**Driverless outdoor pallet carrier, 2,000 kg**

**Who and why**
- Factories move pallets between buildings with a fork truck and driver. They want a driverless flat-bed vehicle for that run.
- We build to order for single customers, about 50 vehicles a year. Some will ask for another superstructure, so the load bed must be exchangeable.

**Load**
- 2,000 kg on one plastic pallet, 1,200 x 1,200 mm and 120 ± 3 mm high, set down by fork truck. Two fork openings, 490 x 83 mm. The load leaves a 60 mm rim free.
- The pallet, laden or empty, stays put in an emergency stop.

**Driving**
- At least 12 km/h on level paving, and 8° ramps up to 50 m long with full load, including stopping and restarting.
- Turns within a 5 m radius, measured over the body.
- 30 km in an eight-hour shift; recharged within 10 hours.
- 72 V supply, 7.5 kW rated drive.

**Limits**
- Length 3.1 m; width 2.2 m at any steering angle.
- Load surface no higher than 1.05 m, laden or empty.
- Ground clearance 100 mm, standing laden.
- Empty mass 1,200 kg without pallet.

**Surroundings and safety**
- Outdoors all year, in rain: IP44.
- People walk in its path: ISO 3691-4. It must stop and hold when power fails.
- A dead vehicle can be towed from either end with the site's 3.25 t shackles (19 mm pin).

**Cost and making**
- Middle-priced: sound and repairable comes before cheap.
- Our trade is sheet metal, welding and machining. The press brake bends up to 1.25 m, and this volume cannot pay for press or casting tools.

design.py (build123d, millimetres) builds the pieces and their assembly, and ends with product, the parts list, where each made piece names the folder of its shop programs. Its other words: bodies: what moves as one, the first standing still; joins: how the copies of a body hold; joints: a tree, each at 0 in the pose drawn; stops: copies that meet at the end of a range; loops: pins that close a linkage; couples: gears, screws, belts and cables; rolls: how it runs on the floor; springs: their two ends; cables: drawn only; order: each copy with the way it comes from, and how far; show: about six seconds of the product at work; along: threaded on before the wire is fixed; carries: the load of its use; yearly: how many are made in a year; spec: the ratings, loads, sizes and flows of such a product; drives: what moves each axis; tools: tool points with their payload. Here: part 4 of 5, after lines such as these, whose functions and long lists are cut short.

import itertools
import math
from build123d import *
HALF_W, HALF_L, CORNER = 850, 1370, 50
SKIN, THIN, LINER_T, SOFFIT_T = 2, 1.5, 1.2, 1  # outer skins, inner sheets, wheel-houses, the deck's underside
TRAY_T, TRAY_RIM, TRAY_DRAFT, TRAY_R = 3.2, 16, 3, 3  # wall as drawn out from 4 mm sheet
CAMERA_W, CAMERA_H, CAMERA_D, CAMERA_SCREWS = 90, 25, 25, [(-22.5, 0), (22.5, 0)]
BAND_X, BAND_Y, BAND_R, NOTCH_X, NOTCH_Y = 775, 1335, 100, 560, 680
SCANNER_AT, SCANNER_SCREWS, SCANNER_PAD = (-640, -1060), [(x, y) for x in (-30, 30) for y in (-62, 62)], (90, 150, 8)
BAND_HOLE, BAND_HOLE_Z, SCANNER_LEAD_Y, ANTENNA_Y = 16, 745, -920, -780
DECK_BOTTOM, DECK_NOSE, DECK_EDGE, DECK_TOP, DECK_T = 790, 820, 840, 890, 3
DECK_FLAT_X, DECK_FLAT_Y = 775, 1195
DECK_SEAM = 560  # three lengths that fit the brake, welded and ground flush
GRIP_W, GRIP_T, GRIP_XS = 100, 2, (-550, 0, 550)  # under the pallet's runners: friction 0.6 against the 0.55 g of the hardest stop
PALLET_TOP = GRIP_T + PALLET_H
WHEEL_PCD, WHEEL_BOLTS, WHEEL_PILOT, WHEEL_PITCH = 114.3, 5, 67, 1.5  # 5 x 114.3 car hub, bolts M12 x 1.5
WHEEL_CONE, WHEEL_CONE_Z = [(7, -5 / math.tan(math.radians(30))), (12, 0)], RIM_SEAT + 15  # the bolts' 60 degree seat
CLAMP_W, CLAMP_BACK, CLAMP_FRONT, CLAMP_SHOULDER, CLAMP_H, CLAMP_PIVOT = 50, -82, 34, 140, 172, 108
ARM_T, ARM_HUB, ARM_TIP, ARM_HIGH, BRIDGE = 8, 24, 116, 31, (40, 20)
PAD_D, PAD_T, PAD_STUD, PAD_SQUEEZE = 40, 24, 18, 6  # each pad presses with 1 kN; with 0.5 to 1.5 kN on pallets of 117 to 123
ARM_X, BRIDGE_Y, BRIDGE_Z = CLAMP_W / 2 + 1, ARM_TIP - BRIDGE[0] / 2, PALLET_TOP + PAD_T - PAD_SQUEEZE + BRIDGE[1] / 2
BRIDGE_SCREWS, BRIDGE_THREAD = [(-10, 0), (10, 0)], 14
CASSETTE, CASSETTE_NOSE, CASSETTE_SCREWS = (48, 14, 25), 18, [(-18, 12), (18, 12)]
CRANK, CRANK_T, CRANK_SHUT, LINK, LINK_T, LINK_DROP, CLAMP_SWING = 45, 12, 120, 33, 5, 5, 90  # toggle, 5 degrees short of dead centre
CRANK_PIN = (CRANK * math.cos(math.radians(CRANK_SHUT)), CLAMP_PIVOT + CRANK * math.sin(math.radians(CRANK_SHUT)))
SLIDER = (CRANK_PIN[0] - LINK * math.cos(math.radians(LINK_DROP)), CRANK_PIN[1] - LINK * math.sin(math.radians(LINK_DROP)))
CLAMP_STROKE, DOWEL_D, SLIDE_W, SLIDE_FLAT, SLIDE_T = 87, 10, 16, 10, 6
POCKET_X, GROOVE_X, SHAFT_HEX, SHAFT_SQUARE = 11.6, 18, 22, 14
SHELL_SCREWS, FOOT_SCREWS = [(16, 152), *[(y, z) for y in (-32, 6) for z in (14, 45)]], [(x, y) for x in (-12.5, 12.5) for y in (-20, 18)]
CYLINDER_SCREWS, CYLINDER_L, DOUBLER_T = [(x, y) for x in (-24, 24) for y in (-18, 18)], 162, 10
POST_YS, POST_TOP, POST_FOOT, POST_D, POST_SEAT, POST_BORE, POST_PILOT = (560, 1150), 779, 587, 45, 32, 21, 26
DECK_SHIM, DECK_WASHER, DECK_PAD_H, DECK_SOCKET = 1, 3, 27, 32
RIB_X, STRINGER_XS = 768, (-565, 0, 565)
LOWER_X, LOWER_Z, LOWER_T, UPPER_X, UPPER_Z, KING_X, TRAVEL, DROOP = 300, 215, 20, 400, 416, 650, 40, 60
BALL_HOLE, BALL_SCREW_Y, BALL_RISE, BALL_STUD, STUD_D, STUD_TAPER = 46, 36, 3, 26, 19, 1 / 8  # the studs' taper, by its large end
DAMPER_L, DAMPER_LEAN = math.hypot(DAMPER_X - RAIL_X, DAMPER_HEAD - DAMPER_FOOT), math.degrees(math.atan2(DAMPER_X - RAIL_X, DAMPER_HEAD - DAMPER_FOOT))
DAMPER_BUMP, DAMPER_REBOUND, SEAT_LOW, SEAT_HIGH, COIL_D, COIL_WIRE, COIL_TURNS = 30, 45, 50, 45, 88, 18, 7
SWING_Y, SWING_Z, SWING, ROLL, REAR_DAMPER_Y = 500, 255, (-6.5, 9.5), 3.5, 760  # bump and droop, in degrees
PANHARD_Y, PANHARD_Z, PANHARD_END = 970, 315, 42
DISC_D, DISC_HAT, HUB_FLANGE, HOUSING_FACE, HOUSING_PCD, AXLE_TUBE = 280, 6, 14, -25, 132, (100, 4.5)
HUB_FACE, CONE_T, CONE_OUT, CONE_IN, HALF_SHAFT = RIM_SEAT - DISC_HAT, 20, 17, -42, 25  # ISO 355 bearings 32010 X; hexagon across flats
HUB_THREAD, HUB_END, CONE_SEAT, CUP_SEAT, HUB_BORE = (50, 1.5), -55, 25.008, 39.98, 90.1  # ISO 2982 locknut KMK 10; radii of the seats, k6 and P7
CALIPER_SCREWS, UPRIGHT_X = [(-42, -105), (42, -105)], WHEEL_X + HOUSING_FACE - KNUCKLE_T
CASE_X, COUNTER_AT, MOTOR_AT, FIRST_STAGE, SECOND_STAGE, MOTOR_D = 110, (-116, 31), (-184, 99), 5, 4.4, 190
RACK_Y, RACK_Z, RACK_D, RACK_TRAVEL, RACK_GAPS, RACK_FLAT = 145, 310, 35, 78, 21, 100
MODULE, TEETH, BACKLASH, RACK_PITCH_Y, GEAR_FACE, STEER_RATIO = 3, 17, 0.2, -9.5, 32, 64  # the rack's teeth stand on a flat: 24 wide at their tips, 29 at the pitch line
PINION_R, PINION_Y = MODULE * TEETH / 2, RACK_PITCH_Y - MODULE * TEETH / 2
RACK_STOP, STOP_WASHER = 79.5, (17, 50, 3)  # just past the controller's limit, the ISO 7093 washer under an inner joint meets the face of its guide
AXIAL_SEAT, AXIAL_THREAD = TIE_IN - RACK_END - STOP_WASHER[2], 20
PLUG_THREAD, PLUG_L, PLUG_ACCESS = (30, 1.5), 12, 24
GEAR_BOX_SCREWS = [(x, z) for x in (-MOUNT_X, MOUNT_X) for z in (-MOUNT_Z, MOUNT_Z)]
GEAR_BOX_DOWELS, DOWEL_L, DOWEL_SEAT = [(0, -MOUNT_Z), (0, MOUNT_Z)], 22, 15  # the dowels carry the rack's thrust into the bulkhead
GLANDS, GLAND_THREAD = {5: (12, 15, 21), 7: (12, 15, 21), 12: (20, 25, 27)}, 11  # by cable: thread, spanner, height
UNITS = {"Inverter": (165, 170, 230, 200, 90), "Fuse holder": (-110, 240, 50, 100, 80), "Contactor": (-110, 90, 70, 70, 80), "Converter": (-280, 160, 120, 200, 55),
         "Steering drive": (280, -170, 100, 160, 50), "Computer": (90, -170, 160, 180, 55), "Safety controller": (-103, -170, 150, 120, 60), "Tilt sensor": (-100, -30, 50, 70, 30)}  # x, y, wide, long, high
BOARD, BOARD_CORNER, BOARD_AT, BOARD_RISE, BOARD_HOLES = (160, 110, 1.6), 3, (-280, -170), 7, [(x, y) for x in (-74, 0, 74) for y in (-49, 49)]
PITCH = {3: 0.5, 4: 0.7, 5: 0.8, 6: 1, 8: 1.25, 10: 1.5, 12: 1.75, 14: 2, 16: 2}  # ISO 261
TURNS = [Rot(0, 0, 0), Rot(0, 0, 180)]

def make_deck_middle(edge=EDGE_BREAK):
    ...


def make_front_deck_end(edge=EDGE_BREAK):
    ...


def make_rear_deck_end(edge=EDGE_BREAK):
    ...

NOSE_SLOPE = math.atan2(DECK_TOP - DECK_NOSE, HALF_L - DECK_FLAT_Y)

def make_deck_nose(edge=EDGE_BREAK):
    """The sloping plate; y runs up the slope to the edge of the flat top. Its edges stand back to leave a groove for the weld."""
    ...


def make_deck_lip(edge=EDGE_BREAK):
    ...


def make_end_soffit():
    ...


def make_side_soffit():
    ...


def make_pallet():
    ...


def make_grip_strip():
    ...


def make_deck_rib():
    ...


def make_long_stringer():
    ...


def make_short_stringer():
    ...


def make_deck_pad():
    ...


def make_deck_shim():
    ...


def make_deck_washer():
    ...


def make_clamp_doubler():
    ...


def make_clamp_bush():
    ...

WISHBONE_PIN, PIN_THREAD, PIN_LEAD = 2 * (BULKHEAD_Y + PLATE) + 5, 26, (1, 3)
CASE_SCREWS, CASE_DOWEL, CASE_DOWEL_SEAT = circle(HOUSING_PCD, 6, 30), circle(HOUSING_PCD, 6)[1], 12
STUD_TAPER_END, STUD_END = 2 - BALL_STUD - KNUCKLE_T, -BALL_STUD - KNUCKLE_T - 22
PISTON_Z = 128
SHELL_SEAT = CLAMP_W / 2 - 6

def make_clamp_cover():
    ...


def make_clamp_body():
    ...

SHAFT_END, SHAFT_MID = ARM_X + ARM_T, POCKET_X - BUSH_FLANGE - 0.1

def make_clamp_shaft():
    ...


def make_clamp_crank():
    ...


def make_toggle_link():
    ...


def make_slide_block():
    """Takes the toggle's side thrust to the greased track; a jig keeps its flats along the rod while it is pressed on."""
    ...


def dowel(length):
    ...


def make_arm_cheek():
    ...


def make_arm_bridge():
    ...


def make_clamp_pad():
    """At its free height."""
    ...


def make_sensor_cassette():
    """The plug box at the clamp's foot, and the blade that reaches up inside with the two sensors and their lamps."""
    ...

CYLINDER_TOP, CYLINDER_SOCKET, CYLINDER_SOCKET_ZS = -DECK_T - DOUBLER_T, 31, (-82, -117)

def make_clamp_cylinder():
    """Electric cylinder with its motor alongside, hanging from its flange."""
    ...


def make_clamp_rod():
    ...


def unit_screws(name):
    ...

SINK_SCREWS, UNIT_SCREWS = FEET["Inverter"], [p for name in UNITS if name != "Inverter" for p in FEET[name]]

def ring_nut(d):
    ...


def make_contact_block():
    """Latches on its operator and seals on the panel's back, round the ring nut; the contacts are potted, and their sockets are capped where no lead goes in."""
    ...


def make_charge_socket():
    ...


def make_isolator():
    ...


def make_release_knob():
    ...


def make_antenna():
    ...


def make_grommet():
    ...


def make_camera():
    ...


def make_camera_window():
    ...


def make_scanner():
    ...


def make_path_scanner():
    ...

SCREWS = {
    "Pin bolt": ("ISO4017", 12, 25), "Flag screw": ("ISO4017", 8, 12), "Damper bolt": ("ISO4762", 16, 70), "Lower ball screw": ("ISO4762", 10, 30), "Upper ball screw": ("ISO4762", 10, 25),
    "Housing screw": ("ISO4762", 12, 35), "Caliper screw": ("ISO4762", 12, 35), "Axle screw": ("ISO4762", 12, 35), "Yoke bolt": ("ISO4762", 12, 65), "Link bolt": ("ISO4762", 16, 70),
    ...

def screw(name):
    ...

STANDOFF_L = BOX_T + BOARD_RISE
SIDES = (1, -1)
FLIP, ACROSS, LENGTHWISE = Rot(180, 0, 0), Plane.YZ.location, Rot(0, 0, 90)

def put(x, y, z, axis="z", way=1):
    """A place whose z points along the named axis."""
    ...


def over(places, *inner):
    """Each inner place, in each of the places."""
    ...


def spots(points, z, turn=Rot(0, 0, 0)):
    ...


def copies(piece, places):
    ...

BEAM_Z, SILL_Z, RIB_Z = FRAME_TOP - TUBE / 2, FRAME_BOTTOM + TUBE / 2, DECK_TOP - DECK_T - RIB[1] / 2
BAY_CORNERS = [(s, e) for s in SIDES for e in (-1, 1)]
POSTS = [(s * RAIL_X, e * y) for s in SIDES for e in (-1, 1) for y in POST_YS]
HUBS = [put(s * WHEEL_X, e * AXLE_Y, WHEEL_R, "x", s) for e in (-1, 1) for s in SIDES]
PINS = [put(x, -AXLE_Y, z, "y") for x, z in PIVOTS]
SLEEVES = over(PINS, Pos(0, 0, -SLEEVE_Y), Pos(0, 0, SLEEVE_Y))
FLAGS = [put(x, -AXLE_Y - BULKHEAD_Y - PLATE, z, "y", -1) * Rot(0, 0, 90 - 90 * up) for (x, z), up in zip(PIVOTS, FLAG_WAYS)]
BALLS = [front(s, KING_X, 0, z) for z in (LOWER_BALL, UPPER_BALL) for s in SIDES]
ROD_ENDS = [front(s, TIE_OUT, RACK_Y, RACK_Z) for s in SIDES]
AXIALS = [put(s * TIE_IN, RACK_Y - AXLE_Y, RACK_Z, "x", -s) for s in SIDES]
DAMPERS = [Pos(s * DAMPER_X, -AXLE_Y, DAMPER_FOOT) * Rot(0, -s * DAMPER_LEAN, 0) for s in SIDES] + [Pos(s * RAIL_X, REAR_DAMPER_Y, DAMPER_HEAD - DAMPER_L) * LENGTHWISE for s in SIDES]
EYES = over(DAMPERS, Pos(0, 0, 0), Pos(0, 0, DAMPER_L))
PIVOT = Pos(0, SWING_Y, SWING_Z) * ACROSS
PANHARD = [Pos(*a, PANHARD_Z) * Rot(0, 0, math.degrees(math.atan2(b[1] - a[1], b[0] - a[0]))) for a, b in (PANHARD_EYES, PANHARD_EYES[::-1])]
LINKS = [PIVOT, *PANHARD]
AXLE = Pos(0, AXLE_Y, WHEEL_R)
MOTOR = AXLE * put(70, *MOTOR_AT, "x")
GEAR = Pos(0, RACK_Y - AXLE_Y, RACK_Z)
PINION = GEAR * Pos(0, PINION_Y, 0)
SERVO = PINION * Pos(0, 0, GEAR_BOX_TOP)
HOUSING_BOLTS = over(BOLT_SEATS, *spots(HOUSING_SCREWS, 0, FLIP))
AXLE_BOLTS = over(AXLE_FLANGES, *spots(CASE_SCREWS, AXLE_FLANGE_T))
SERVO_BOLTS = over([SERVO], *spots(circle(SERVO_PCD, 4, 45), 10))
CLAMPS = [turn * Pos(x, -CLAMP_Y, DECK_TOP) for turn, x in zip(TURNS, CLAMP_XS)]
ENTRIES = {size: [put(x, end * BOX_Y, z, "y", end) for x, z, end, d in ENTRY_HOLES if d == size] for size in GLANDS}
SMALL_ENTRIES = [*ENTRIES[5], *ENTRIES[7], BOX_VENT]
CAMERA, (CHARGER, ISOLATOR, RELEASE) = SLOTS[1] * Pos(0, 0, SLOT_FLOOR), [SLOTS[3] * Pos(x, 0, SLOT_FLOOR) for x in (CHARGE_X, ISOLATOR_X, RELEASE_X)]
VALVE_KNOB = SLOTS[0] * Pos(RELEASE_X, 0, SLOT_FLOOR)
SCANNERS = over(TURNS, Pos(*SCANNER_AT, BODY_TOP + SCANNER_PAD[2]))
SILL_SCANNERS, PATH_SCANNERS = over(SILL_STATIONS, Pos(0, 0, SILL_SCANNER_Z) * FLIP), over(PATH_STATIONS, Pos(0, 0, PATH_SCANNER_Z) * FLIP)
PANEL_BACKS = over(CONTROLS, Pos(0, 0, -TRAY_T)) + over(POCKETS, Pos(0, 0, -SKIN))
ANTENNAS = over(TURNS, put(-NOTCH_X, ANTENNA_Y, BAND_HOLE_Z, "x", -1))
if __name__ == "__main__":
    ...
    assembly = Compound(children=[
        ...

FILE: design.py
        *copies(make_contact_block(), PANEL_BACKS),  # Contact block
        CAMERA * make_camera(),  # Camera-1
        CAMERA * Pos(0, 0, CAMERA_D - 1) * make_camera_window(),  # Camera window-1
        *copies(screw("Camera screw"), over([CAMERA], *spots(CAMERA_SCREWS, -TRAY_T, FLIP))),  # Camera screw
        CHARGER * make_charge_socket(),  # Charge socket-1
        CHARGER * Pos(0, 0, -TRAY_T) * ring_nut(24),  # Socket nut-1
        ISOLATOR * make_isolator(),  # Isolator-1
        ISOLATOR * Pos(0, 0, -TRAY_T) * ring_nut(48),  # Isolator nut-1
        *copies(make_release_knob(), [RELEASE, VALVE_KNOB]),  # Release knob
        *copies(ring_nut(16), over([RELEASE, VALVE_KNOB], Pos(0, 0, -TRAY_T))),  # Knob nut
        *copies(make_scanner(), SCANNERS + SILL_SCANNERS),  # Scanner
        *copies(make_path_scanner(), PATH_SCANNERS),  # Path scanner
        *copies(screw("Scanner screw"), over(SCANNERS + SILL_SCANNERS + PATH_SCANNERS, *spots(SCANNER_SCREWS, 5))),  # Scanner screw
        *copies(make_antenna(), ANTENNAS),  # Antenna
        *copies(ring_nut(16), over(ANTENNAS, Pos(0, 0, -THIN))),  # Antenna nut
        *copies(make_grommet(), over(TURNS, put(-NOTCH_X, SCANNER_LEAD_Y, BAND_HOLE_Z, "x", -1))),  # Grommet

        Pos(0, 0, DECK_TOP) * make_deck_middle(),  # Deck middle-1
        Pos(0, -DECK_SEAM, DECK_TOP) * make_front_deck_end(),  # Front deck end-1
        TURNS[1] * Pos(0, -DECK_SEAM, DECK_TOP) * make_rear_deck_end(),  # Rear deck end-1
        *copies(make_deck_nose(), over(TURNS, Pos(0, -DECK_FLAT_Y, DECK_TOP) * Rot(math.degrees(NOSE_SLOPE), 0, 0))),  # Deck nose
        *copies(make_deck_lip(), over(TURNS, Pos(0, -HALF_L, DECK_BOTTOM))),  # Deck lip
        *copies(make_end_soffit(), over(TURNS, Pos(0, -HALF_L, DECK_BOTTOM))),  # End soffit
        *copies(make_side_soffit(), over(TURNS, Pos(HALF_W, 0, DECK_BOTTOM))),  # Side soffit
        *copies(make_deck_rib(), [Pos(0, e * y, RIB_Z) for e in (-1, 1) for y in POST_YS]),  # Deck rib
        *copies(make_long_stringer(), [Pos(x, 0, RIB_Z) * LENGTHWISE for x in STRINGER_XS]),  # Long stringer
        *copies(make_short_stringer(), [Pos(x, e * sum(POST_YS) / 2, RIB_Z) * LENGTHWISE for e in (-1, 1) for x in STRINGER_XS]),  # Short stringer
        *copies(make_deck_shim(), spots(POSTS, POST_TOP)),  # Deck shim
        *copies(make_deck_pad(), spots(POSTS, POST_TOP + DECK_SHIM)),  # Deck pad
        *copies(make_deck_washer(), spots(POSTS, POST_FOOT, FLIP)),  # Deck washer
        *copies(screw("Deck bolt"), spots(POSTS, POST_FOOT - DECK_WASHER, FLIP)),  # Deck bolt
        *copies(make_clamp_doubler(), over(CLAMPS, Pos(0, 0, CYLINDER_TOP))),  # Clamp doubler
        *copies(make_grip_strip(), [Pos(x, 0, DECK_TOP) for x in GRIP_XS]),  # Grip strip

        *copies(make_clamp_cover(), CLAMPS),  # Clamp cover
        *copies(make_clamp_body(), CLAMPS),  # Clamp body
        *copies(make_clamp_bush(), over(CLAMPS, *[put(s * POCKET_X, 0, CLAMP_PIVOT, "x", -s) for s in SIDES])),  # Clamp bush
        *copies(make_clamp_shaft(), over(CLAMPS, Pos(0, 0, CLAMP_PIVOT) * ACROSS)),  # Clamp shaft
        *copies(make_clamp_crank(), over(CLAMPS, Pos(0, 0, CLAMP_PIVOT) * ACROSS * Rot(0, 0, CRANK_SHUT))),  # Clamp crank
        *copies(dowel(DOWEL_L), over(CLAMPS, put(-11, *CRANK_PIN, "x"))),  # Crank pin
        *copies(make_toggle_link(), over(CLAMPS, *[Pos(s * (CRANK_T / 2 + 0.2 + LINK_T / 2), *SLIDER) * ACROSS * Rot(0, 0, LINK_DROP) for s in SIDES])),  # Toggle link
        *copies(dowel(35), over(CLAMPS, put(-17.5, *SLIDER, "x"))),  # Slider pin
        *copies(make_slide_block(), over(CLAMPS, *[put(s * (POCKET_X + 0.1 + SLIDE_T / 2), *SLIDER, "x") for s in SIDES])),  # Slide block
        *copies(make_arm_cheek(), over(CLAMPS, *[Pos(s * (ARM_X + ARM_T / 2), 0, CLAMP_PIVOT) * ACROSS for s in SIDES])),  # Arm cheek
        *copies(make_arm_bridge(), over(CLAMPS, Pos(0, BRIDGE_Y, BRIDGE_Z) * ACROSS)),  # Arm bridge
        *copies(make_clamp_pad(), over(CLAMPS, Pos(0, BRIDGE_Y, PALLET_TOP - PAD_SQUEEZE))),  # Clamp pad
        *copies(screw("Bridge screw"), over(CLAMPS, *[put(s * SHAFT_END, BRIDGE_Y + y, BRIDGE_Z, "x", s) for s in SIDES for y, _ in BRIDGE_SCREWS])),  # Bridge screw
        *copies(screw("Clamp screw"), over(CLAMPS, *[put(SHELL_SEAT, *p, "x") for p in SHELL_SCREWS])),  # Clamp screw
        *copies(screw("Foot screw"), over(CLAMPS, *spots(FOOT_SCREWS, CYLINDER_TOP, FLIP))),  # Foot screw
        *copies(make_clamp_cylinder(), over(CLAMPS, Pos(0, SLIDER[0], CYLINDER_TOP))),  # Clamp cylinder
        *copies(make_clamp_rod(), over(CLAMPS, Pos(0, *SLIDER))),  # Clamp rod
        *copies(screw("Cylinder screw"), over(CLAMPS, *spots([(x, SLIDER[0] + y) for x, y in CYLINDER_SCREWS], CYLINDER_TOP - 8, FLIP))),  # Cylinder screw
        *copies(make_sensor_cassette(), over(CLAMPS, Pos(0, CLAMP_BACK, 0))),  # Sensor cassette
        *copies(screw("Cassette screw"), over(CLAMPS, *[put(x, CLAMP_BACK - CASSETTE[1], z, "y", -1) for x, z in CASSETTE_SCREWS])),  # Cassette screw
        Pos(0, 0, DECK_TOP + GRIP_T) * make_pallet(),  # Pallet-1
    ])


# ---- Product: pieces

def n(name, *numbers):
    return [f"{name}-{k}" for k in numbers]


def nth(name, count, k=0):
    """The k-th set of count copies."""
    return n(name, *range(k * count + 1, (k + 1) * count + 1))


def made(material, finish, *names):
    return {name: {"folder": name.lower().replace(" ", "_"), "material": material, "finish": finish} for name in names}


def bought(what, material, finish, grams, *threads):
    return {"bought": what, "material": material, "finish": finish, "grams": grams, **({"threads": list(threads)} if threads else {})}


def thread(d, start, end, male=False, pitch=None):
    return {"male": male, "d": d, "pitch": pitch or PITCH[d], "from": list(start), "to": list(end)}


def axial(d, z0, z1, male=False, pitch=None, at=((0, 0),)):
    return [thread(d, (*p, z0), (*p, z1), male, pitch) for p in at]


S355, S235, SHEET, ALLOY, ALUMINIUM, LIGHT_SHEET = "structural steel S355", "mild steel S235", "steel DC01", "alloy steel 42CrMo4", "aluminium 6061-T6", "aluminium 5052-H32"
CHASSIS, WHITE, DARK = "dark grey paint", "white paint", "#2b2b2d paint"
TRANSAXLE = "electric transaxle: 72 V 7.5 kW motor (95 N m peak, 3000 rpm), helical gearbox 22:1 with differential, 24 V spring brake 100 N m with hand release and monitoring switch, safety sin/cos encoder"
SERVO_UNIT = "servo motor 72 V 1 kW (3.2 N m, 3000 rpm) with encoder, 24 V holding brake and high-torque planetary gearbox 64:1 (200 N m), hollow shaft 28"
DAMPER = "coil-over damper with spherical eyes, 315 between them, stroke 75, with bump and rebound stops; dual-rate spring 110 N/mm (285 beyond 28), free length 270"
PIVOT_BEARING, PANHARD_JOINT = "sealed spherical plain bearing GE 20, 20 x 35, with sleeves for M16, 28 wide, 31 kN", "sealed rod end M16, male, with sleeves for M16, 28 wide, 23 kN"
BALL_JOINT, ROD_END, AXIAL_JOINT = "bolt-on suspension ball joint, 30 ball, taper 1:8, stud M16", "tie rod end M14, taper 1:8, stud M16", "inner tie rod joint M16 / M14"
HUB_BEARING, CYLINDER = "taper roller bearing 32010 X, 50 x 80 x 20", "electric cylinder 24 V 70 W with ball screw and spring brake (24 V 6 W, on its own leads), 1200 N (1400 peak), 35 mm/s, stroke 87"
WHEEL, STOP = "alloy wheel 7J x 17 with foam-filled industrial tyre 195/40-17, 900 kg", "emergency stop button 22 mm, 40 mm head, twist release, IP67"
BUTTON, KEY, DEPTH_CAMERA = "industrial push button 22 mm, raised, IP67", "panel key switch 22 mm, 2 positions, IP67", "depth camera 90 x 25, USB 5 V 3 W"
OPERATOR_THREAD = axial(22, -14, 0, True, 1.5)
PINION_BEARING = "sealed ball bearing 6206, 30 x 62 x 16"

PIECES = {
    **made(S355, CHASSIS, "Main rail", "End beam", "Cross beam", "Outrigger", "Bay post", "Bay brace", "Bay sill", "Bay cross", "Front tie", "Bulkhead", "Damper lug", "Swing lug", "Battery pad", "Deck post",
           "Lower wishbone", "Upper wishbone", "Pivot sleeve", "Upright", "Knuckle lug", "Steering arm", "Axle tube", "Axle flange", "Axle plate", "Trailing plate", "Trailing web",
           "Right steering arm", "Yoke tube", "Yoke flange", "Anchor beam", "End post", "Tow beam", "Tow eye", "Bulkhead rib", "Bulkhead gusset",
           "Rear brace", "Right rear brace", "Scanner guard", "Path cheek", "Sill cheek", "Scanner bracket"),
    **made(S355, WHITE, "Deck rib", "Long stringer", "Short stringer", "Deck pad", "Clamp doubler"),
    **made(S235, WHITE, "Deck middle", "Front deck end", "Rear deck end", "Deck nose", "Deck lip"),
    **made(SHEET, WHITE, "End soffit", "Side soffit"),
    **made(LIGHT_SHEET, WHITE, "Side panel", "Fender", "Stop fender", "Stop pocket", "End ledge", "Side ledge", "Scanner pad"),
    **made(LIGHT_SHEET, "#8c8c8c paint", "End band", "Side band"), **made(LIGHT_SHEET, DARK, "End panel", "End sill"), **made(LIGHT_SHEET, "#4a4a4a paint", "Liner A", "Liner B"),
    **made("ASA", "#858585 plastic", "Slot tray", "Control tray", "Camera tray", "Charge tray"), **made("acrylic", "#4cff55 plastic", "End lens", "Side lens"),
    **made(LIGHT_SHEET, "aluminium", "Belly plate", "Box tray", "Box end", "Box lid"),
    **made(ALUMINIUM, "anodised aluminium", "Gear housing", "Rack guide", "Rack cover", "Clamp cover", "Clamp body"),
    **made("hardened shaft steel", "nickel-plated steel", "Wishbone pin"), **made(S355, "zinc steel", "Pin flag", "Pivot eye"), **made(SHEET, "zinc steel", "Guide shim", "Yoke shim"),
    **made(ALLOY, "zinc steel", "Hub", "Clamp shaft"), **made(ALLOY, "blackened steel", "Half shaft"), **made(ALLOY, "chrome", "Rack"), **made(ALLOY, "ground steel", "Pinion"),
    **made("steel C45", "zinc steel", "Hub housing", "Tie rod", "Panhard rod"), **made("steel C45", "blackened steel", "Clamp crank", "Toggle link"), **made(S355, DARK, "Arm cheek", "Arm bridge"),
    **made("phosphor bronze", "bronze", "Slide block", "Rack saddle"), **made("foam", "black rubber", "Lid gasket"), **made("FR4", "green", "Vehicle board"),
    **{name: {"bought": f"{kind} M{d}x{length}"} for name, (kind, d, length) in SCREWS.items()},
    "Stud nut": {"bought": "ISO7040 M16"}, "Damper nut": {"bought": "ISO7040 M16"}, "Tie nut": {"bought": "ISO4035 M14"},
    "Link nut": {"bought": "ISO7040 M16"}, "Yoke nut": {"bought": "ISO7040 M12"}, "Panhard nut": {"bought": "ISO4035 M16"}, "Deck washer": {"bought": "ISO7089 M16"},
    "Wheel bolt": bought("wheel bolt M12 x 1.5 with 60 degree cone seat, 10.9", "steel", "zinc steel", 65, *axial(12, -35, WHEEL_CONE[0][1] - 2, True, WHEEL_PITCH)),
    "Crank pin": {"bought": "ISO2338 10x22"}, "Housing dowel": {"bought": "ISO2338 10x22"}, "Axle dowel": {"bought": "ISO2338 10x22"}, "Slider pin": {"bought": "ISO2338 10x35"},
    "Upper bearing inner": bought(PINION_BEARING, "bearing steel 100Cr6", "ground steel", 65), "Upper bearing outer": bought(PINION_BEARING, "bearing steel 100Cr6", "ground steel", 135),
    "Lower bearing inner": {"bought": "BEARING 6205"}, "Lower bearing outer": {"bought": "BEARING 6205"},
    "Clinch nut": bought("blind self-clinching nut M5, steel", "steel", "zinc steel", 3, *axial(5, -0.9, 7)),
    "Standoff": bought("blind press-in standoff, thread M3, 10 long", "steel", "zinc steel", 1, *axial(3, STANDOFF_L - 4, STANDOFF_L)),
    "Lid spacer": bought("aluminium round spacer M5 x 4, plain, outside 10", "aluminium", "aluminium", 0.6),
    "Pivot shim": bought("pack of shim rings DIN 988, 20 x 28, 1.4 in all", "steel", "steel", 3),
    "Eye shim": bought("pack of shim rings DIN 988, 16 x 22, 1 in all", "steel", "steel", 1.4),
    "Deck shim": bought("pack of shim rings DIN 988, 32 x 45, 1 in all", "steel", "steel", 6),
    "Edge guard": bought("clip-on edge guard with steel core for 8 mm plate, 600 long", "PVC", "black plastic", 90),
    "Pivot bush": bought("flanged composite bush 20 x 23 x 21.5, flange 30", "steel with bronze and PTFE lining", "tin-plated steel", 20),
    "Clamp bush": bought("flanged composite bush 20 x 23 x 11.5, flange 30", "steel with bronze and PTFE lining", "tin-plated steel", 12),
    "Ball socket": bought(BALL_JOINT, "steel", "blackened steel", 380, *axial(10, -15, -BALL_RISE, at=[(0, BALL_SCREW_Y), (0, -BALL_SCREW_Y)])),
    "Ball stud": bought(BALL_JOINT, "steel", "zinc steel", 220, *axial(16, STUD_END, STUD_TAPER_END, True)),
    "Rod end": bought(ROD_END, "steel", "blackened steel", 260, thread(14, (-75, 0, 0), (-33, 0, 0), True)),
    "Rod end stud": bought(ROD_END, "steel", "zinc steel", 220, *axial(16, STUD_END, STUD_TAPER_END, True)),
    "Axial socket": bought(AXIAL_JOINT, "steel", "zinc steel", 240, *axial(16, AXIAL_SEAT, AXIAL_SEAT + AXIAL_THREAD, True)),
    "Rack stop washer": bought("large washer ISO 7093-1 M16, 17 x 50 x 3, 300 HV", "steel", "zinc steel", 41),
    "Axial stud": bought(AXIAL_JOINT, "steel", "zinc steel", 140, *axial(14, -75, -35, True)),
    "Damper body": bought(DAMPER, "steel", "black paint", 1500), "Damper rod": bought(DAMPER, "steel", "chrome", 900),
    "Coil spring": bought(DAMPER, "spring steel", "red paint", 3700),
    "Damper ball": bought(DAMPER, "bearing steel 100Cr6", "chrome", 55),
    "Pivot ring": bought(PIVOT_BEARING, "bearing steel 100Cr6", "ground steel", 30), "Pivot ball": bought(PIVOT_BEARING, "bearing steel 100Cr6", "chrome", 55),
    "Panhard end": bought(PANHARD_JOINT, "steel", "zinc steel", 160, thread(16, (22, 0, 0), (PANHARD_END + 24, 0, 0), True)), "Panhard ball": bought(PANHARD_JOINT, "bearing steel 100Cr6", "chrome", 55),
    "Bearing cup": bought(HUB_BEARING, "bearing steel 100Cr6", "ground steel", 115), "Bearing cone": bought(HUB_BEARING, "bearing steel 100Cr6", "ground steel", 255),
    "Hub seal": bought("rotary shaft seal 60 x 80 x 8, type A", "rubber NBR", "black rubber", 35),
    "Hub nut": bought("self-locking bearing locknut KMK 10, M50 x 1.5", "steel", "steel", 160, *axial(50, -13, 0, pitch=1.5)),
    "Hub plug": bought("core plug DIN 443, 30", "steel", "zinc steel", 13),
    "Wheel speed sensor": bought("pressed hub cap 80 with moulded-in two-channel wheel speed sensor, 24 V", "steel", "black paint", 110),
    "Speed magnet": bought("multipole magnet on a hexagon plug 25, for the wheel speed sensor", "PA6-GF30", "black plastic", 14),
    "Brake disc": bought("brake disc 280 x 12, 5 x 114.3", "cast iron", "cast iron", 5200),
    "Caliper": bought("hydraulic brake caliper with pads, 44 piston", "aluminium", "dark grey paint", 1900, *axial(12, HOUSING_FACE, -6, at=CALIPER_SCREWS)),
    "Brake unit": bought("fail-safe electric tandem master cylinder with reservoir, accumulator, inertia valve (0.35 g) and hand valve that springs shut, 24 V 200 W, 80 bar, CAN", "aluminium", "aluminium", 5500, *axial(10, 0, 22, at=GEAR_BOX_SCREWS)),
    "Rim": bought(WHEEL, "aluminium A356", "#262626 paint", 8500), "Tyre": bought(WHEEL, "rubber NR", "#2e2e2e rubber", 25000),  # 8 kg of carcass, 17 of polyurethane fill
    "Gear case": bought(TRANSAXLE, "aluminium A356", "aluminium", 13000, *[thread(12, (s * CASE_X, *p), (s * (CASE_X - 24), *p)) for s in SIDES for p in CASE_SCREWS]),
    "Differential": bought(TRANSAXLE, "steel", "steel", 7000), "Side gear": bought(TRANSAXLE, "steel", "steel", 1400), "Countershaft": bought(TRANSAXLE, "steel", "steel", 3500),
    "Traction stator": bought(TRANSAXLE, "aluminium, copper and electrical steel", "black paint", 20000), "Traction rotor": bought(TRANSAXLE, "steel and magnets", "steel", 9000),
    "Parking brake": bought(TRANSAXLE, "steel", "zinc steel", 7000), "Traction encoder": bought(TRANSAXLE, "aluminium", "black plastic", 150),
    "Release monitor": bought(TRANSAXLE, "PA6-GF30", "black plastic", 25),
    "Rack bush": bought("sintered bronze bush 35 x 45 x 20", "sintered bronze", "bronze", 85), "Rack wiper": bought("rod wiper 35 x 45 x 7", "rubber NBR", "black rubber", 6),
    "Saddle spring": bought("disc spring DIN 2093 B, 25 x 12.2 x 0.9, free height 1.6, 862 N", "spring steel", "blackened steel", 3),
    "Saddle plug": bought("headless screw plug M30 x 1.5, 12 long, hexagon socket 14", "steel", "zinc steel", 55, *axial(PLUG_THREAD[0], 0, PLUG_L, True, PLUG_THREAD[1])),
    "Pinion key": bought("parallel key DIN6885 A 8 x 7 x 56", "steel C45", "steel", 24),
    "Servo gearbox": bought(SERVO_UNIT, "steel and aluminium", "aluminium", 2400), "Servo output": bought(SERVO_UNIT, "steel", "steel", 1300),
    "Servo stator": bought(SERVO_UNIT, "aluminium, copper and electrical steel", "black paint", 3100), "Servo rotor": bought(SERVO_UNIT, "steel and magnets", "steel", 1100),
    "Angle sensor": bought("two-channel absolute contactless angle sensor, 360 degrees, 24 V, CANopen Safety", "PA6-GF30", "black plastic", 80),
    "Angle magnet": bought("diametric magnet in a brass cap for a 10 shaft", "brass", "brass", 8),
    "Battery": bought("sealed IP65 LiFePO4 traction battery 72 V 200 Ah (87.6 V on charge) with BMS, terminated CAN, key input, protection, thermistors, pack and charge fuses and insulation monitor", "steel case", "#2a5db0 paint", 150000),
    **{f"{use} gland": bought("long-thread cable gland M12 x 1.5, cable 3.5 to 7 mm, nylon, IP68", "PA6", "grey plastic", 4, *axial(12, -GLAND_THREAD, 0, True, 1.5)) for use in ("Signal", "Supply")},
    "Power gland": bought("long-thread cable gland M20 x 1.5, cable 7 to 13 mm, nylon, IP68", "PA6", "grey plastic", 11, *axial(20, -GLAND_THREAD, 0, True, 1.5)),
    "Box vent": bought("long-thread membrane vent M12 x 1.5 with O-ring, 4 l/min at 70 mbar, nylon, IP68", "PA6", "grey plastic", 3, *axial(12, -GLAND_THREAD, 0, True, 1.5)),
    "Small gland nut": bought("locknut M12 x 1.5, nylon", "PA6", "grey plastic", 1, *axial(12, -6, 0, pitch=1.5)),
    "Large gland nut": bought("locknut M20 x 1.5, nylon", "PA6", "grey plastic", 2, *axial(20, -6, 0, pitch=1.5)),
    "Inverter": bought("baseplate-cooled traction inverter 72 V, 450 A for 2 minutes, with safe torque off, CAN", "aluminium", "aluminium", 4500),
    "Heat sink": bought("hollow-fin heat sink 264 x 200 x 50 with five IP68 fans 24 V 15 W, 0.07 K/W", "aluminium", "aluminium", 3000, *axial(5, -16, 0, at=unit_screws("Inverter"))),
    "Fuse holder": bought("fuse holder with bolted fuse 250 A 125 V DC and a tap with a 20 A fuse", "PA6-GF30 V0", "black plastic", 300),
    "Contactor": bought("main contactor 250 A 125 V DC with precharge resistor and a tap with a 30 A fuse, 24 V coil", "PBT-GF30 V0", "black plastic", 550),
    "Converter": bought("DC/DC converter 72 V to 24 V, 800 W, with an electronic breaker at each output", "aluminium", "black paint", 1600),
    "Steering drive": bought("servo drive 72 V 50 A peak with safe torque off, CAN", "aluminium", "black paint", 800),
    "Computer": bought("fanless navigation computer 24 V 40 W with IMU, radio and Ethernet switch", "aluminium", "dark grey paint", 1800),
    "Safety controller": bought("two-channel safety controller 24 V 8 W with CANopen Safety, reset input, speed and standstill monitor with encoder splitter, and 10 A relay outputs", "PC V0", "yellow plastic", 500),
    "Tilt sensor": bought("two-channel gyro-compensated inclination sensor, 2 axes, 24 V 1 W, CANopen Safety", "PBT-GF30", "yellow plastic", 120),
    "End LED strip": bought("sealed green LED strip 24 V 2 W, 250 long", "PVC", "#4cff55 plastic", 12), "Side LED strip": bought("sealed green LED strip 24 V 4 W, 460 long", "PVC", "#4cff55 plastic", 22),
    "Key switch": bought(KEY, "PA6", "black plastic", 20, *OPERATOR_THREAD),
    "Button body": bought(BUTTON, "PA6", "grey plastic", 14, *OPERATOR_THREAD),
    "Start cap": bought(BUTTON, "PA6", "#3fdc4a plastic", 4), "Halt cap": bought(BUTTON, "PA6", "#e8303c plastic", 4), "Reset cap": bought(BUTTON, "PA6", "white plastic", 4),
    "Stop body": bought(STOP, "PA6", "black plastic", 14, *OPERATOR_THREAD), "Stop head": bought(STOP, "PA6", "#d81e1e plastic", 14),
    "Stop guard": bought("guard for 22 mm emergency stop", "PA6", "#c9c02a plastic", 20),
    "Ring nut": bought("panel nut M22 x 1.5", "PA6", "grey plastic", 4, *axial(22, -6, 0, pitch=1.5)),
    "Contact block": bought("clip-on switch contact block in a sealed IP67 rear housing with gasket and M12 sockets, 2 contacts, 24 V 3 A", "PA6", "grey plastic", 60),
    "Camera": bought(DEPTH_CAMERA, "aluminium", "aluminium", 68, *axial(3, 0, 5, at=CAMERA_SCREWS)), "Camera window": bought(DEPTH_CAMERA, "glass", "black plastic", 4),
    "Charge socket": bought("capped charge socket M24, 125 V DC 30 A, IP67 front and rear", "PA6", "black plastic", 70, *axial(24, -20, 0, True, 1.5)),
    "Socket nut": bought("panel nut M24 x 1.5", "brass", "chrome", 12, *axial(24, -6, 0, pitch=1.5)),
    "Isolator": bought("lockable battery isolator switch 300 A 125 V DC, M48, IP67", "PBT-GF30 V0", "red plastic", 380, *axial(48, -20, 0, True, 1.5)),
    "Isolator nut": bought("panel nut M48 x 1.5", "PA6", "black plastic", 12, *axial(48, -6, 0, pitch=1.5)),
    "Release knob": bought("pull knob M16 with key lock and Bowden cable", "steel", "black plastic", 120, *axial(16, -16, 0, True, 1.5)),
    "Knob nut": bought("panel nut M16 x 1.5", "brass", "chrome", 7, *axial(16, -6, 0, pitch=1.5)),
    "Scanner": bought("outdoor safety laser scanner 24 V 4 W, 275 degrees, protective field 4 m", "aluminium", "black plastic", 670),
    "Path scanner": bought("outdoor safety laser scanner 24 V 6 W, 270 degrees, protective field 5 m", "aluminium", "black plastic", 800),
    "Antenna": bought("stud-mounted radio antenna M16", "ASA", "black plastic", 60, *axial(16, -16, 0, True, 1.5)),
    "Antenna nut": bought("panel nut M16 x 1.5", "brass", "chrome", 7, *axial(16, -6, 0, pitch=1.5)),
    "Grommet": bought("cable grommet for a 16 hole, 7 cable", "rubber EPDM", "black rubber", 3),
    "Clamp cylinder": bought(CYLINDER, "aluminium", "aluminium", 1100), "Clamp rod": bought(CYLINDER, "stainless steel 304", "chrome", 300),
    "Sensor cassette": bought("clamp sensor cassette with two inductive sensors, open and closed, 24 V", "PA6", "#c8c4b0 plastic", 60),
    "Clamp pad": bought("cellular polyurethane buffer 40 x 24 with stud M8, 1 kN at 6 mm", "foam", "black rubber", 35, *axial(8, PAD_T, PAD_T + PAD_STUD, True)),
    "Grip strip": bought("self-adhesive anti-slip strip 100 x 2, 1200 long, friction 0.6 wet", "rubber EPDM", "white rubber", 290),
    "Pallet": {**bought("hollow plastic pallet 1200 x 1200, 2000 kg", "HDPE", "#45c0f0 plastic", 28000), "prop": True},
}
PIECES["Hub"]["threads"] = axial(HUB_THREAD[0], HUB_END, CONE_IN + 2, True, HUB_THREAD[1])

# ---- Product: mechanism

HANDS, ENDS = ("left", "right"), ("front", "rear")
CORNERS = [f"{end} {hand}" for end in ENDS for hand in HANDS]
STEERING_ARMS = ("Steering arm-1", "Right steering arm-1")


def pivots(*sleeves):
    return n("Pivot sleeve", *sleeves) + [bush for k in sleeves for bush in nth("Pivot bush", 2, k - 1)]


def carrier(k):
    """What stands still at hub k."""
    return [*n("Hub housing", k + 1), *nth("Bearing cup", 2, k), *n("Hub seal", k + 1), *nth("Housing screw", 4, k), *n("Caliper", k + 1), *nth("Caliper screw", 2, k)]


def eye(k):
    return n("Damper ball", k) + nth("Eye shim", 2, k - 1) + n("Damper bolt", k) + n("Damper nut", k)


def link_shims(k):
    return nth("Eye shim", 2, len(EYES) + k - 1)


BODIES = {"frame": ["Main rail-1"], "rack": ["Rack-1", *nth("Axial socket", 2), *nth("Rack stop washer", 2)], "steering rotor": ["Servo rotor-1"],
          "pinion": ["Pinion-1", "Pinion key-1", "Upper bearing inner-1", "Lower bearing inner-1", "Servo output-1", "Angle magnet-1"],
          "rear axle": ["Gear case-1", "Traction stator-1", "Parking brake-1", "Traction encoder-1", *nth("Axle tube", 2), *nth("Axle flange", 2), *nth("Axle screw", 12), *nth("Axle plate", 2),
                        *nth("Trailing plate", 4), *nth("Trailing web", 2), *carrier(2), *carrier(3), *eye(5), *eye(7), *nth("Axle dowel", 2), *nth("Yoke tube", 2), *nth("Yoke flange", 2),
                        *nth("Yoke bolt", 4), *nth("Yoke nut", 4), *nth("Pivot eye", 2), "Pivot ring-1", *n("Damper lug", 13, 14), "Panhard ball-1", "Link bolt-2", "Link nut-2",
                        *link_shims(2), *nth("Yoke shim", 2), "Release monitor-1"],
          "Panhard rod": ["Panhard rod-1", *nth("Panhard end", 2), *nth("Panhard nut", 2)],
          "differential": ["Differential-1"], "countershaft": ["Countershaft-1"], "traction rotor": ["Traction rotor-1"]}
for k, hand in enumerate(HANDS):
    BODIES[f"{hand} lower arm"] = [*n("Lower wishbone", k + 1), *pivots(2 * k + 1, 2 * k + 2), *nth("Damper lug", 2, 4 + k), *n("Ball socket", k + 1), *nth("Lower ball screw", 2, k), *eye(2 * k + 1)]
    BODIES[f"{hand} upper arm"] = [*n("Upper wishbone", k + 1), *pivots(2 * k + 5, 2 * k + 6), *n("Ball socket", k + 3), *nth("Upper ball screw", 2, k)]
    BODIES[f"{hand} knuckle"] = [*n("Upright", k + 1), *n("Knuckle lug", k + 1, k + 3), STEERING_ARMS[k], *n("Ball stud", k + 1, k + 3), *n("Rod end stud", k + 1),
                                 *n("Stud nut", k + 1, k + 3, k + 5), *n("Wheel speed sensor", k + 1), *carrier(k)]
    BODIES[f"{hand} tie rod"] = [*n("Tie rod", k + 1), *n("Axial stud", k + 1), *n("Rod end", k + 1), *nth("Tie nut", 2, k)]
for k, corner in enumerate(CORNERS):
    BODIES[f"{corner} wheel"] = [f"{name}-{k + 1}" for name in ("Tyre", "Rim", "Hub", "Hub nut", "Hub plug", "Brake disc")] + nth("Bearing cone", 2, k) + nth("Wheel bolt", WHEEL_BOLTS, k)
    BODIES[f"{corner} wheel"] += n("Half shaft", k - 1) + n("Side gear", k - 1) if k > 1 else n("Speed magnet", k + 1)
    BODIES[f"{corner} damper"], BODIES[f"{corner} damper rod"] = n("Damper body", k + 1), n("Damper rod", k + 1)
for k, end in enumerate(ENDS):
    BODIES[f"{end} clamp rod"] = [*n("Clamp rod", k + 1), *n("Slider pin", k + 1), *nth("Slide block", 2, k)]
    BODIES[f"{end} clamp link"] = nth("Toggle link", 2, k)
    BODIES[f"{end} clamp arm"] = [f"{name}-{k + 1}" for name in ("Clamp shaft", "Clamp crank", "Crank pin", "Arm bridge", "Clamp pad")] + nth("Arm cheek", 2, k) + nth("Bridge screw", 4, k)

X, Y, Z, DOWN = [1, 0, 0], [0, 1, 0], [0, 0, 1], [0, 0, -1]


def where(place, x=0, y=0, z=0):
    return [round(v, 4) for v in (place * Pos(x, y, z)).position]


def way(place, x=0, y=0, z=0):
    return [round(b - a, 4) for a, b in zip(place.position, (place * Pos(x, y, z)).position)]


def joint(name, kind, on, moves, at, axis, span=None):
    return {"name": name, "type": kind, "on": on, "moves": moves, "at": at, "axis": axis, **({"range": span} if span else {})}


LOCK = round(math.degrees(RACK_TRAVEL / PINION_R))  # 39 degrees at the inner wheel, 30 at the outer
WISHBONE_RANGE = [round(math.degrees(z / (KING_X - LOWER_X)), 1) for z in (-DROOP, TRAVEL)]  # the stops inside the dampers end this range and the rear axle's
JOINTS = [joint("steering", "hinge", "frame", "pinion", where(PINION), Z, [-LOCK, LOCK]), joint("steering rotor", "hinge", "frame", "steering rotor", where(SERVO, z=180), Z),
          joint("rack", "slide", "frame", "rack", where(GEAR), X, [-RACK_STOP, RACK_STOP]),
          joint("rear suspension", "ball", "frame", "rear axle", where(PIVOT), Z, {"tilt": [-ROLL, ROLL], "lean": list(SWING)}), joint("Panhard rod", "ball", "frame", "Panhard rod", where(PANHARD[1]), way(PANHARD[1], x=1)),
          joint("traction", "hinge", "rear axle", "differential", where(AXLE), X), joint("countershaft", "hinge", "rear axle", "countershaft", where(AXLE, 0, *COUNTER_AT), X),
          joint("traction rotor", "hinge", "rear axle", "traction rotor", where(MOTOR, z=115), X)]
STOPS = [{"joint": "rack", "at": -s * RACK_STOP, "between": [f"Rack stop washer-{k + 1}", f"Rack guide-{k + 1}"]} for k, s in enumerate(SIDES)]
LOOPS = [{"between": ["Panhard rod", "rear axle"], "type": "ball", "at": where(PANHARD[0]), "axis": Z}]
for k, (hand, s) in enumerate(zip(HANDS, SIDES)):
    JOINTS += [joint(f"{hand} suspension", "hinge", "frame", f"{hand} lower arm", where(PINS[k]), [0, -s, 0], WISHBONE_RANGE),
               joint(f"{hand} upper arm", "hinge", "frame", f"{hand} upper arm", where(PINS[k + 2]), [0, -s, 0]),
               joint(f"{hand} knuckle", "ball", f"{hand} lower arm", f"{hand} knuckle", where(BALLS[k]), Z),
               joint(f"{hand} tie rod", "ball", "rack", f"{hand} tie rod", where(AXIALS[k]), X)]
    LOOPS += [{"between": [f"{hand} upper arm", f"{hand} knuckle"], "type": "ball", "at": where(BALLS[k + 2]), "axis": Z},
              {"between": [f"{hand} tie rod", f"{hand} knuckle"], "type": "ball", "at": where(ROD_ENDS[k]), "axis": Z}]
for k, corner in enumerate(CORNERS):
    arm, hub = (f"{HANDS[k]} lower arm", f"{HANDS[k]} knuckle") if k < 2 else ("rear axle", "rear axle")
    JOINTS += [joint(f"{corner} wheel", "hinge", hub, f"{corner} wheel", where(HUBS[k]), X),
               joint(f"{corner} damper", "ball", arm, f"{corner} damper", where(DAMPERS[k]), way(DAMPERS[k], z=1)),
               joint(f"{corner} damper rod", "slide", f"{corner} damper", f"{corner} damper rod", where(DAMPERS[k], z=PISTON_Z), way(DAMPERS[k], z=1), [-DAMPER_BUMP, DAMPER_REBOUND])]
    LOOPS.append({"between": [f"{corner} damper rod", "frame"], "type": "ball", "at": where(EYES[2 * k + 1]), "axis": way(DAMPERS[k], y=1)})
for end, clamp in zip(ENDS, CLAMPS):
    JOINTS += [joint(f"{end} clamp", "slide", "frame", f"{end} clamp rod", where(clamp, 0, *SLIDER), DOWN, [0, CLAMP_STROKE]),
               joint(f"{end} clamp arm", "hinge", "frame", f"{end} clamp arm", where(clamp, z=CLAMP_PIVOT), way(clamp, x=1), [0, CLAMP_SWING]),
               joint(f"{end} clamp link", "hinge", f"{end} clamp rod", f"{end} clamp link", where(clamp, 0, *SLIDER), way(clamp, x=1))]
    LOOPS.append({"between": [f"{end} clamp link", f"{end} clamp arm"], "at": where(clamp, 0, *CRANK_PIN), "axis": way(clamp, x=1)})

# The rear wheels follow the differential's cage as on a straight run; in a bend its bevel gears let them differ
COUPLES = [{"follows": "rack", "drive": "steering", "ratio": -math.radians(PINION_R), "between": ["Rack-1", "Pinion-1"]},
           {"follows": "steering rotor", "drive": "steering", "ratio": STEER_RATIO, "between": ["Servo rotor-1", "Servo output-1"], "unit": True},
           *[{"follows": f"rear {hand} wheel", "drive": "traction", "ratio": 1, "between": [f"Side gear-{k + 1}", "Differential-1"], "unit": True} for k, hand in enumerate(HANDS)],
           {"follows": "countershaft", "drive": "traction", "ratio": -SECOND_STAGE, "between": ["Countershaft-1", "Differential-1"], "unit": True},
           {"follows": "traction rotor", "drive": "countershaft", "ratio": -FIRST_STAGE, "between": ["Traction rotor-1", "Countershaft-1"], "unit": True}]
# Steering: 3.2 N m x 64 x 0.92, the peak limited by the gearbox: 7.3 and 11 kN on the rack. Clamps: squeezing the pad takes 580 N, 950 on the highest pallet.
# The board lifts a cylinder's brake with the full 24 V before its bridge starts, and lets it fall when the motor has stopped.
DRIVES = [{"joint": "steering", "by": ["Servo stator-1", "Servo rotor-1"], "rated": 187, "peak": 280, "speed": 280, "brake": True},
          {"joint": "traction", "by": ["Traction stator-1", "Traction rotor-1"], "rated": 500, "peak": 1980, "speed": 815, "brake": True},
          *[{"joint": f"{end} clamp", "by": n("Clamp cylinder", k + 1) + n("Clamp rod", k + 1), "rated": 1200, "peak": 1400, "speed": 35, "brake": True} for k, end in enumerate(ENDS)]]

SPRINGS = [{"copy": f"Coil spring-{k + 1}", "from": [f"{corner} damper", where(DAMPERS[k], z=SEAT_LOW)], "to": [f"{corner} damper rod", where(DAMPERS[k], z=DAMPER_L - SEAT_HIGH)]} for k, corner in enumerate(CORNERS)]

# ---- Product: joins and order of assembly

JOINS = []


def step(names, way=None, travel=60, **joined):
    """Puts copies in from a side, or along a path; each keyword names a join to copies that are already there."""
    names = [names] if isinstance(names, str) else names
    for kind, others in joined.items():
        JOINS.extend([name, other, kind] for name in names for other in ([others] if isinstance(others, str) else others))
    if way is None:
        return {"put": names}
    return {"put": names, "path": way} if isinstance(way[0], list) else {"put": names, "from": way, "travel": travel}


def group(name, *steps):
    return {"group": name, "steps": list(steps)}


def fixed(kind, *pairs):
    JOINS.extend([a, b, kind] for a, b in pairs)


def neg(v):
    return [-c for c in v]


def times(v, length):
    return [c * length for c in v]


OUT = [[s, 0, 0] for s in SIDES]
FORE = neg(Y)


def frame_steps():
    """MAG fillet welds in a jig."""
    steps = [step("Cross beam-1"), *[step(f"Main rail-{k + 1}", OUT[k], weld="Cross beam-1") for k in (0, 1)], step("Cross beam-2", Z, 80, weld=nth("Main rail", 2)),
             step(nth("End beam", 2), Z, 80, weld=nth("Main rail", 2))]
    for k in (0, 1):
        rail, sill = f"Main rail-{k + 1}", f"Bay sill-{k + 1}"
        steps += [step(nth("Outrigger", 2, k), OUT[k], weld=rail), step(nth("Bay post", 2, k), DOWN, weld=rail), step(sill, DOWN, weld=nth("Bay post", 2, k)),
                  step(nth("Bay brace", 2, k), OUT[k], weld=[rail, sill]), step(nth("Damper lug", 2, k) + nth("Damper lug", 2, k + 2), DOWN, weld=rail)]
    steps += [step(nth("Bay cross", 2), DOWN, weld=nth("Bay sill", 2)), step(n("Battery pad", 1, 3), Z, weld="Bay cross-1"), step(n("Battery pad", 2, 4), Z, weld="Bay cross-2"),
              step(nth("Bulkhead", 2), DOWN, weld=nth("Main rail", 2)), step(nth("Front tie", 2), DOWN, weld=["Bay cross-1", *nth("Bulkhead", 2)]),
              step("Anchor beam-1", Y, weld=["Bay cross-2", *n("Bay post", 2, 4)]), step(nth("Swing lug", 2), Y, weld=["Anchor beam-1", "Bay cross-2"])]
    for k, (s, e) in enumerate(BAY_CORNERS):
        bulkhead, tie = f"Bulkhead-{k % 2 + 1}", f"Front tie-{k // 2 + 1}"
        steps += [step(f"Bulkhead rib-{k + 1}", [0, e, 0], weld=[bulkhead, tie, f"Main rail-{k // 2 + 1}"]), step(f"Bulkhead gusset-{k + 1}", [s, 0, 0], weld=[bulkhead, tie])]
    for k, ties in enumerate((nth("Front tie", 2), [])):
        steps += [step(nth("End post", 2, k), (FORE, Y)[k], weld=f"End beam-{k + 1}"), step(f"Tow beam-{k + 1}", DOWN, weld=nth("End post", 2, k) + ties)]
    steps += [step("Rear brace-1", OUT[0], weld=["End post-4", "Main rail-1"]), step("Right rear brace-1", OUT[1], weld=["End post-3", "Main rail-2"])]
    hooked = [[times(Z, 115), times(end, 200)] for end in (FORE, Y)]
    steps += [step(f"Tow eye-{k + 1}", hooked[k // 2], weld=[f"Tow beam-{k // 2 + 1}", f"End post-{k + 1}", *n("Front tie", k + 1) * (k < 2)]) for k in range(4)]
    for k, beam in enumerate(("Tow beam-1", "Tow beam-2", "Bay sill-2", "Bay sill-1")):
        cheeks, way_in = (nth("Path cheek", 2, k), hooked[k]) if k < 2 else (nth("Sill cheek", 2, k - 2), DOWN)
        steps += [step(cheeks, way_in, weld=beam), step(f"Scanner bracket-{k + 1}", DOWN, 120, weld=cheeks), step(f"Scanner guard-{k + 1}", DOWN, weld=cheeks)]
    return [*steps, step(n("Damper lug", 15, 16), X, weld="End post-3"), *[step(nth("Deck post", 4, k), Z, 130, weld=f"Main rail-{k + 1}") for k in (0, 1)]]


def ring_steps(names, places, centre):
    """Screws on a bolt circle in a tight place: each is brought in from the side, then driven along its axis."""
    steps = []
    for name, place in zip(names, places):
        axis, offset = Vector(way(place, z=1)), place.position - centre.position
        steps.append(step(name, [list(axis * 40), list((offset - axis * offset.dot(axis)).normalized() * 300)]))
    return steps


def bush_steps(*sleeves):
    return [step(f"Pivot bush-{2 * k - 1 + end}", way(SLEEVES[k - 1], z=1 - 2 * end), 25, press=f"Pivot sleeve-{k}") for k in sleeves for end in (0, 1)]


def pin_steps(k):
    out = way(FLAGS[k], z=1)
    return [step(nth("Pivot shim", 2, k), DOWN, 40), step(f"Wishbone pin-{k + 1}", out, WISHBONE_PIN + 5), step(f"Pin flag-{k + 1}", out, 15), step(n("Pin bolt", k + 1) + n("Flag screw", k + 1), out, 30)]


def eye_steps(k):
    slip = [times(FORE, 75), times(Z, 110), times(OUT[k > 5], 400)] if k in (5, 7) else way(EYES[k - 1], x=-1)  # the rear dampers' feet lie deep between their cheeks
    return [step(nth("Eye shim", 2, k - 1), slip, 45), step(f"Damper bolt-{k}", way(EYES[k - 1], y=-1), 75), step(f"Damper nut-{k}", way(EYES[k - 1], y=1), 25)]


def link_steps(k):
    return [step(link_shims(k), (DOWN, Y, Y)[k - 1], 60), step(f"Link bolt-{k}", way(LINKS[k - 1], z=1), 75), step(f"Link nut-{k}", way(LINKS[k - 1], z=-1), 25)]


def hub_steps(k):
    """Builds hub k aside, packs it with grease, sets its bearings by the nut and bolts it on, with its brake. Flange, plug and cap go on with sealant.
    The hub is pressed into the outer cone while a sleeve backs that through the open inner seat; the inner cone follows, with the hub's flange on the anvil."""
    out, hub, housing = OUT[k % 2], f"Hub-{k + 1}", f"Hub housing-{k + 1}"
    cups, cones = nth("Bearing cup", 2, k), nth("Bearing cone", 2, k)
    fixed("press", *[(cup, housing) for cup in cups])
    inside = step(f"Half shaft-{k - 1}", out, 760) if k > 1 else step(f"Speed magnet-{k + 1}", neg(out), 15, glue=hub)
    return [group(f"hub {k + 1}", step(housing), step(cups[1], neg(out), 30), step([cups[0], cones[0]], out, 40), step(f"Hub seal-{k + 1}", out, 15, press=housing),
                  step(hub, out, 90, press=cones[0]), step(cones[1], neg(out), 40, press=hub), step(f"Hub nut-{k + 1}", neg(out), 20)),
            step(f"@hub {k + 1}", out, 30), *ring_steps(nth("Housing screw", 4, k), HOUSING_BOLTS[4 * k:], HUBS[k]), inside, step(f"Hub plug-{k + 1}", out, 15, press=hub), step(f"Brake disc-{k + 1}", out),
            step(f"Caliper-{k + 1}", FORE, 70), step(nth("Caliper screw", 2, k), neg(out), 40)]


def rear_axle_steps():
    """Each half is welded in a jig; then its flange and its hub's seat are faced and bored in line, and its yoke's flange is faced and drilled from them."""
    steps = [step(["Gear case-1", "Differential-1", *nth("Side gear", 2), "Countershaft-1", "Traction stator-1", "Traction rotor-1", "Parking brake-1", "Release monitor-1", "Traction encoder-1"])]
    for k, hand in enumerate(HANDS):
        tube, yoke, cheeks = f"Axle tube-{k + 1}", f"Yoke tube-{k + 1}", nth("Trailing plate", 2, k)
        lugs = [step(n("Damper lug", 13, 14), neg(X), weld=cheeks[0])] if hand == "left" else []
        steps += [step(f"Axle dowel-{k + 1}", OUT[k], 15, press="Gear case-1"),
                  group(f"{hand} axle half", step(tube), *[step(cheek, OUT[k], 260, weld=tube) for cheek in cheeks[::SIDES[k]]], step(yoke, neg(OUT[k]), weld=cheeks), step(f"Yoke flange-{k + 1}", neg(OUT[k]), weld=yoke),
                        step(f"Trailing web-{k + 1}", DOWN, weld=cheeks), *lugs, step(f"Axle flange-{k + 1}", neg(OUT[k]), weld=tube), step(f"Axle plate-{k + 1}", OUT[k], weld=tube)),
                  step(f"@{hand} axle half", OUT[k], 30), *ring_steps(nth("Axle screw", 6, k), AXLE_BOLTS[6 * k:], AXLE * Pos(0, -57, 0)), *hub_steps(2 + k)]
    return [*steps, group("pivot", step("Pivot eye-1"), step(["Pivot ring-1", "Pivot ball-1"], neg(X), 25), step("Pivot eye-2", neg(X), 25)), step("@pivot", FORE, 130),
            step(nth("Yoke shim", 2), DOWN, 120), step(nth("Yoke bolt", 4), neg(X), 70), step(nth("Yoke nut", 4), X, 20)]


def panhard_steps():
    """The rod's length is set so that the axle stands square."""
    ends = [[group(f"Panhard end {k}", step(n("Panhard end", k) + n("Panhard ball", k)), step(f"Panhard nut-{k}", way(PANHARD[k - 1], x=1), 40)), step(f"@Panhard end {k}", way(PANHARD[k - 1], x=-1), 30)] for k in (1, 2)]
    return [group("Panhard rod", step("Panhard rod-1"), *ends[0], *ends[1]), step("@Panhard rod", [times(Y, 50), way(PANHARD[0], x=800)]), *link_steps(2), *link_steps(3)]


def steering_steps():
    """Packed with grease; cover tubes, gearbox and sensor go on with sealant."""
    housing = "Gear housing-1"
    fixed("press", ("Lower bearing outer-1", housing), ("Upper bearing outer-1", housing), ("Lower bearing inner-1", "Pinion-1"), ("Upper bearing inner-1", "Pinion-1"), ("Servo output-1", "Pinion-1"))
    steps = [step(housing), step(nth("Housing dowel", 2), Y, 20, press=housing), step(["Lower bearing inner-1", "Lower bearing outer-1"], Z, 100), step("Rack-1", X, 400),
             step("Rack saddle-1", Y, 30), step("Saddle spring-1", Y, 20), step("Saddle plug-1", Y, 20),
             step("Pinion-1", Z, 120), step(["Upper bearing inner-1", "Upper bearing outer-1"], Z, 90), step("Pinion key-1", Y, 10, press="Pinion-1"),
             step(["Servo gearbox-1", "Servo output-1", "Servo stator-1", "Servo rotor-1"], Z, 70), *ring_steps(nth("Servo screw", 4), SERVO_BOLTS, SERVO),
             step("Angle magnet-1", DOWN, 15, glue="Pinion-1"), step("Angle sensor-1", DOWN, 20), step(nth("Sensor screw", 2), DOWN, 15)]
    for k, hand in enumerate(HANDS):
        guide = f"Rack guide-{k + 1}"
        steps += [step(f"Rack cover-{k + 1}", OUT[k], 300),
                  group(f"{hand} guide", step(guide), step(f"Rack bush-{k + 1}", neg(OUT[k]), 30, press=guide), step(f"Rack wiper-{k + 1}", OUT[k], 10, press=guide)), step(f"@{hand} guide", OUT[k], 130)]
    return steps


def wishbone_steps(level, k, first, ball):
    arm = f"{level} wishbone-{k + 1}"
    lugs = [step(nth("Damper lug", 2, 4 + k), Z, weld=arm)] if level == "Lower" else []
    return [group(f"{HANDS[k]} {level.lower()} wishbone", step(arm), step(n("Pivot sleeve", first, first + 1), neg(OUT[k]), weld=arm), *lugs, *bush_steps(first, first + 1),
                  step(n("Ball socket", ball) + n("Ball stud", ball), DOWN, 30), step(nth(f"{level} ball screw", 2, k), Z, 35)),
            step(f"@{HANDS[k]} {level.lower()} wishbone", OUT[k], 300), *pin_steps(ball - 1)]


def damper_steps(k):
    return [step(n("Damper body", k + 1) + n("Damper rod", k + 1) + n("Coil spring", k + 1) + nth("Damper ball", 2, k), OUT[k] if k < 2 else DOWN, 150), *eye_steps(2 * k + 2)]


def front_corner_steps(k):
    hand, out, upright = HANDS[k], OUT[k], f"Upright-{k + 1}"
    return [*wishbone_steps("Lower", k, 2 * k + 1, k + 1), *damper_steps(k), *eye_steps(2 * k + 1), *wishbone_steps("Upper", k, 2 * k + 5, k + 3),
            group(f"{hand} rod end", step(n("Rod end", k + 1) + n("Rod end stud", k + 1)), step(f"Tie nut-{2 * k + 2}", neg(out), 40)),
            group(f"{hand} tie rod", step(n("Axial socket", k + 1) + n("Axial stud", k + 1)), step(f"Tie nut-{2 * k + 1}", out, 40), step(f"Tie rod-{k + 1}", out, 30), step(f"@{hand} rod end", out, 30),
                  step(f"Rack stop washer-{k + 1}", neg(out), 25)),
            step(f"@{hand} tie rod", out, 30),
            group(f"{hand} knuckle", step(upright), step([*n("Knuckle lug", k + 1, k + 3), STEERING_ARMS[k]], neg(out), weld=upright), *hub_steps(k)),
            step(f"@{hand} knuckle", [times(DOWN, 45), times(out, 200)]), step(n("Stud nut", k + 1, k + 5), DOWN, 100), step(n("Stud nut", k + 3), [times(DOWN, 24), times(FORE, 250)]),
            step(f"Wheel speed sensor-{k + 1}", [times(neg(out), 20), times(FORE, 150), times(DOWN, 20)], press=f"Hub housing-{k + 1}")]


def box_steps():
    tray, count = "Box tray-1", len(UNIT_SCREWS)
    steps = [step(tray), step(nth("Box end", 2), Z, 170, weld=tray), step(nth("Clinch nut", count) + nth("Standoff", len(BOARD_HOLES)), DOWN, 15, press=tray), step("Box vent-1", FORE, 20)]
    for name, places, side in (("Signal gland", ENTRIES[5], 1), ("Supply gland", ENTRIES[7], 1), ("Power gland", ENTRIES[12], 1), ("Small gland nut", SMALL_ENTRIES, -1), ("Large gland nut", ENTRIES[12], -1)):
        steps += [step([f"{name}-{k + 1}" for k, place in enumerate(places) if way(place, z=1) == out], times(out, side), 20) for out in (FORE, Y)]
    return [*steps, step([f"{name}-1" for name in UNITS] + ["Vehicle board-1"], Z, 170), step(nth("Unit screw", count) + nth("Board screw", len(BOARD_HOLES)), Z, 20),
            step("Heat sink-1", DOWN), step(nth("Sink screw", len(SINK_SCREWS)), Z, 25)]
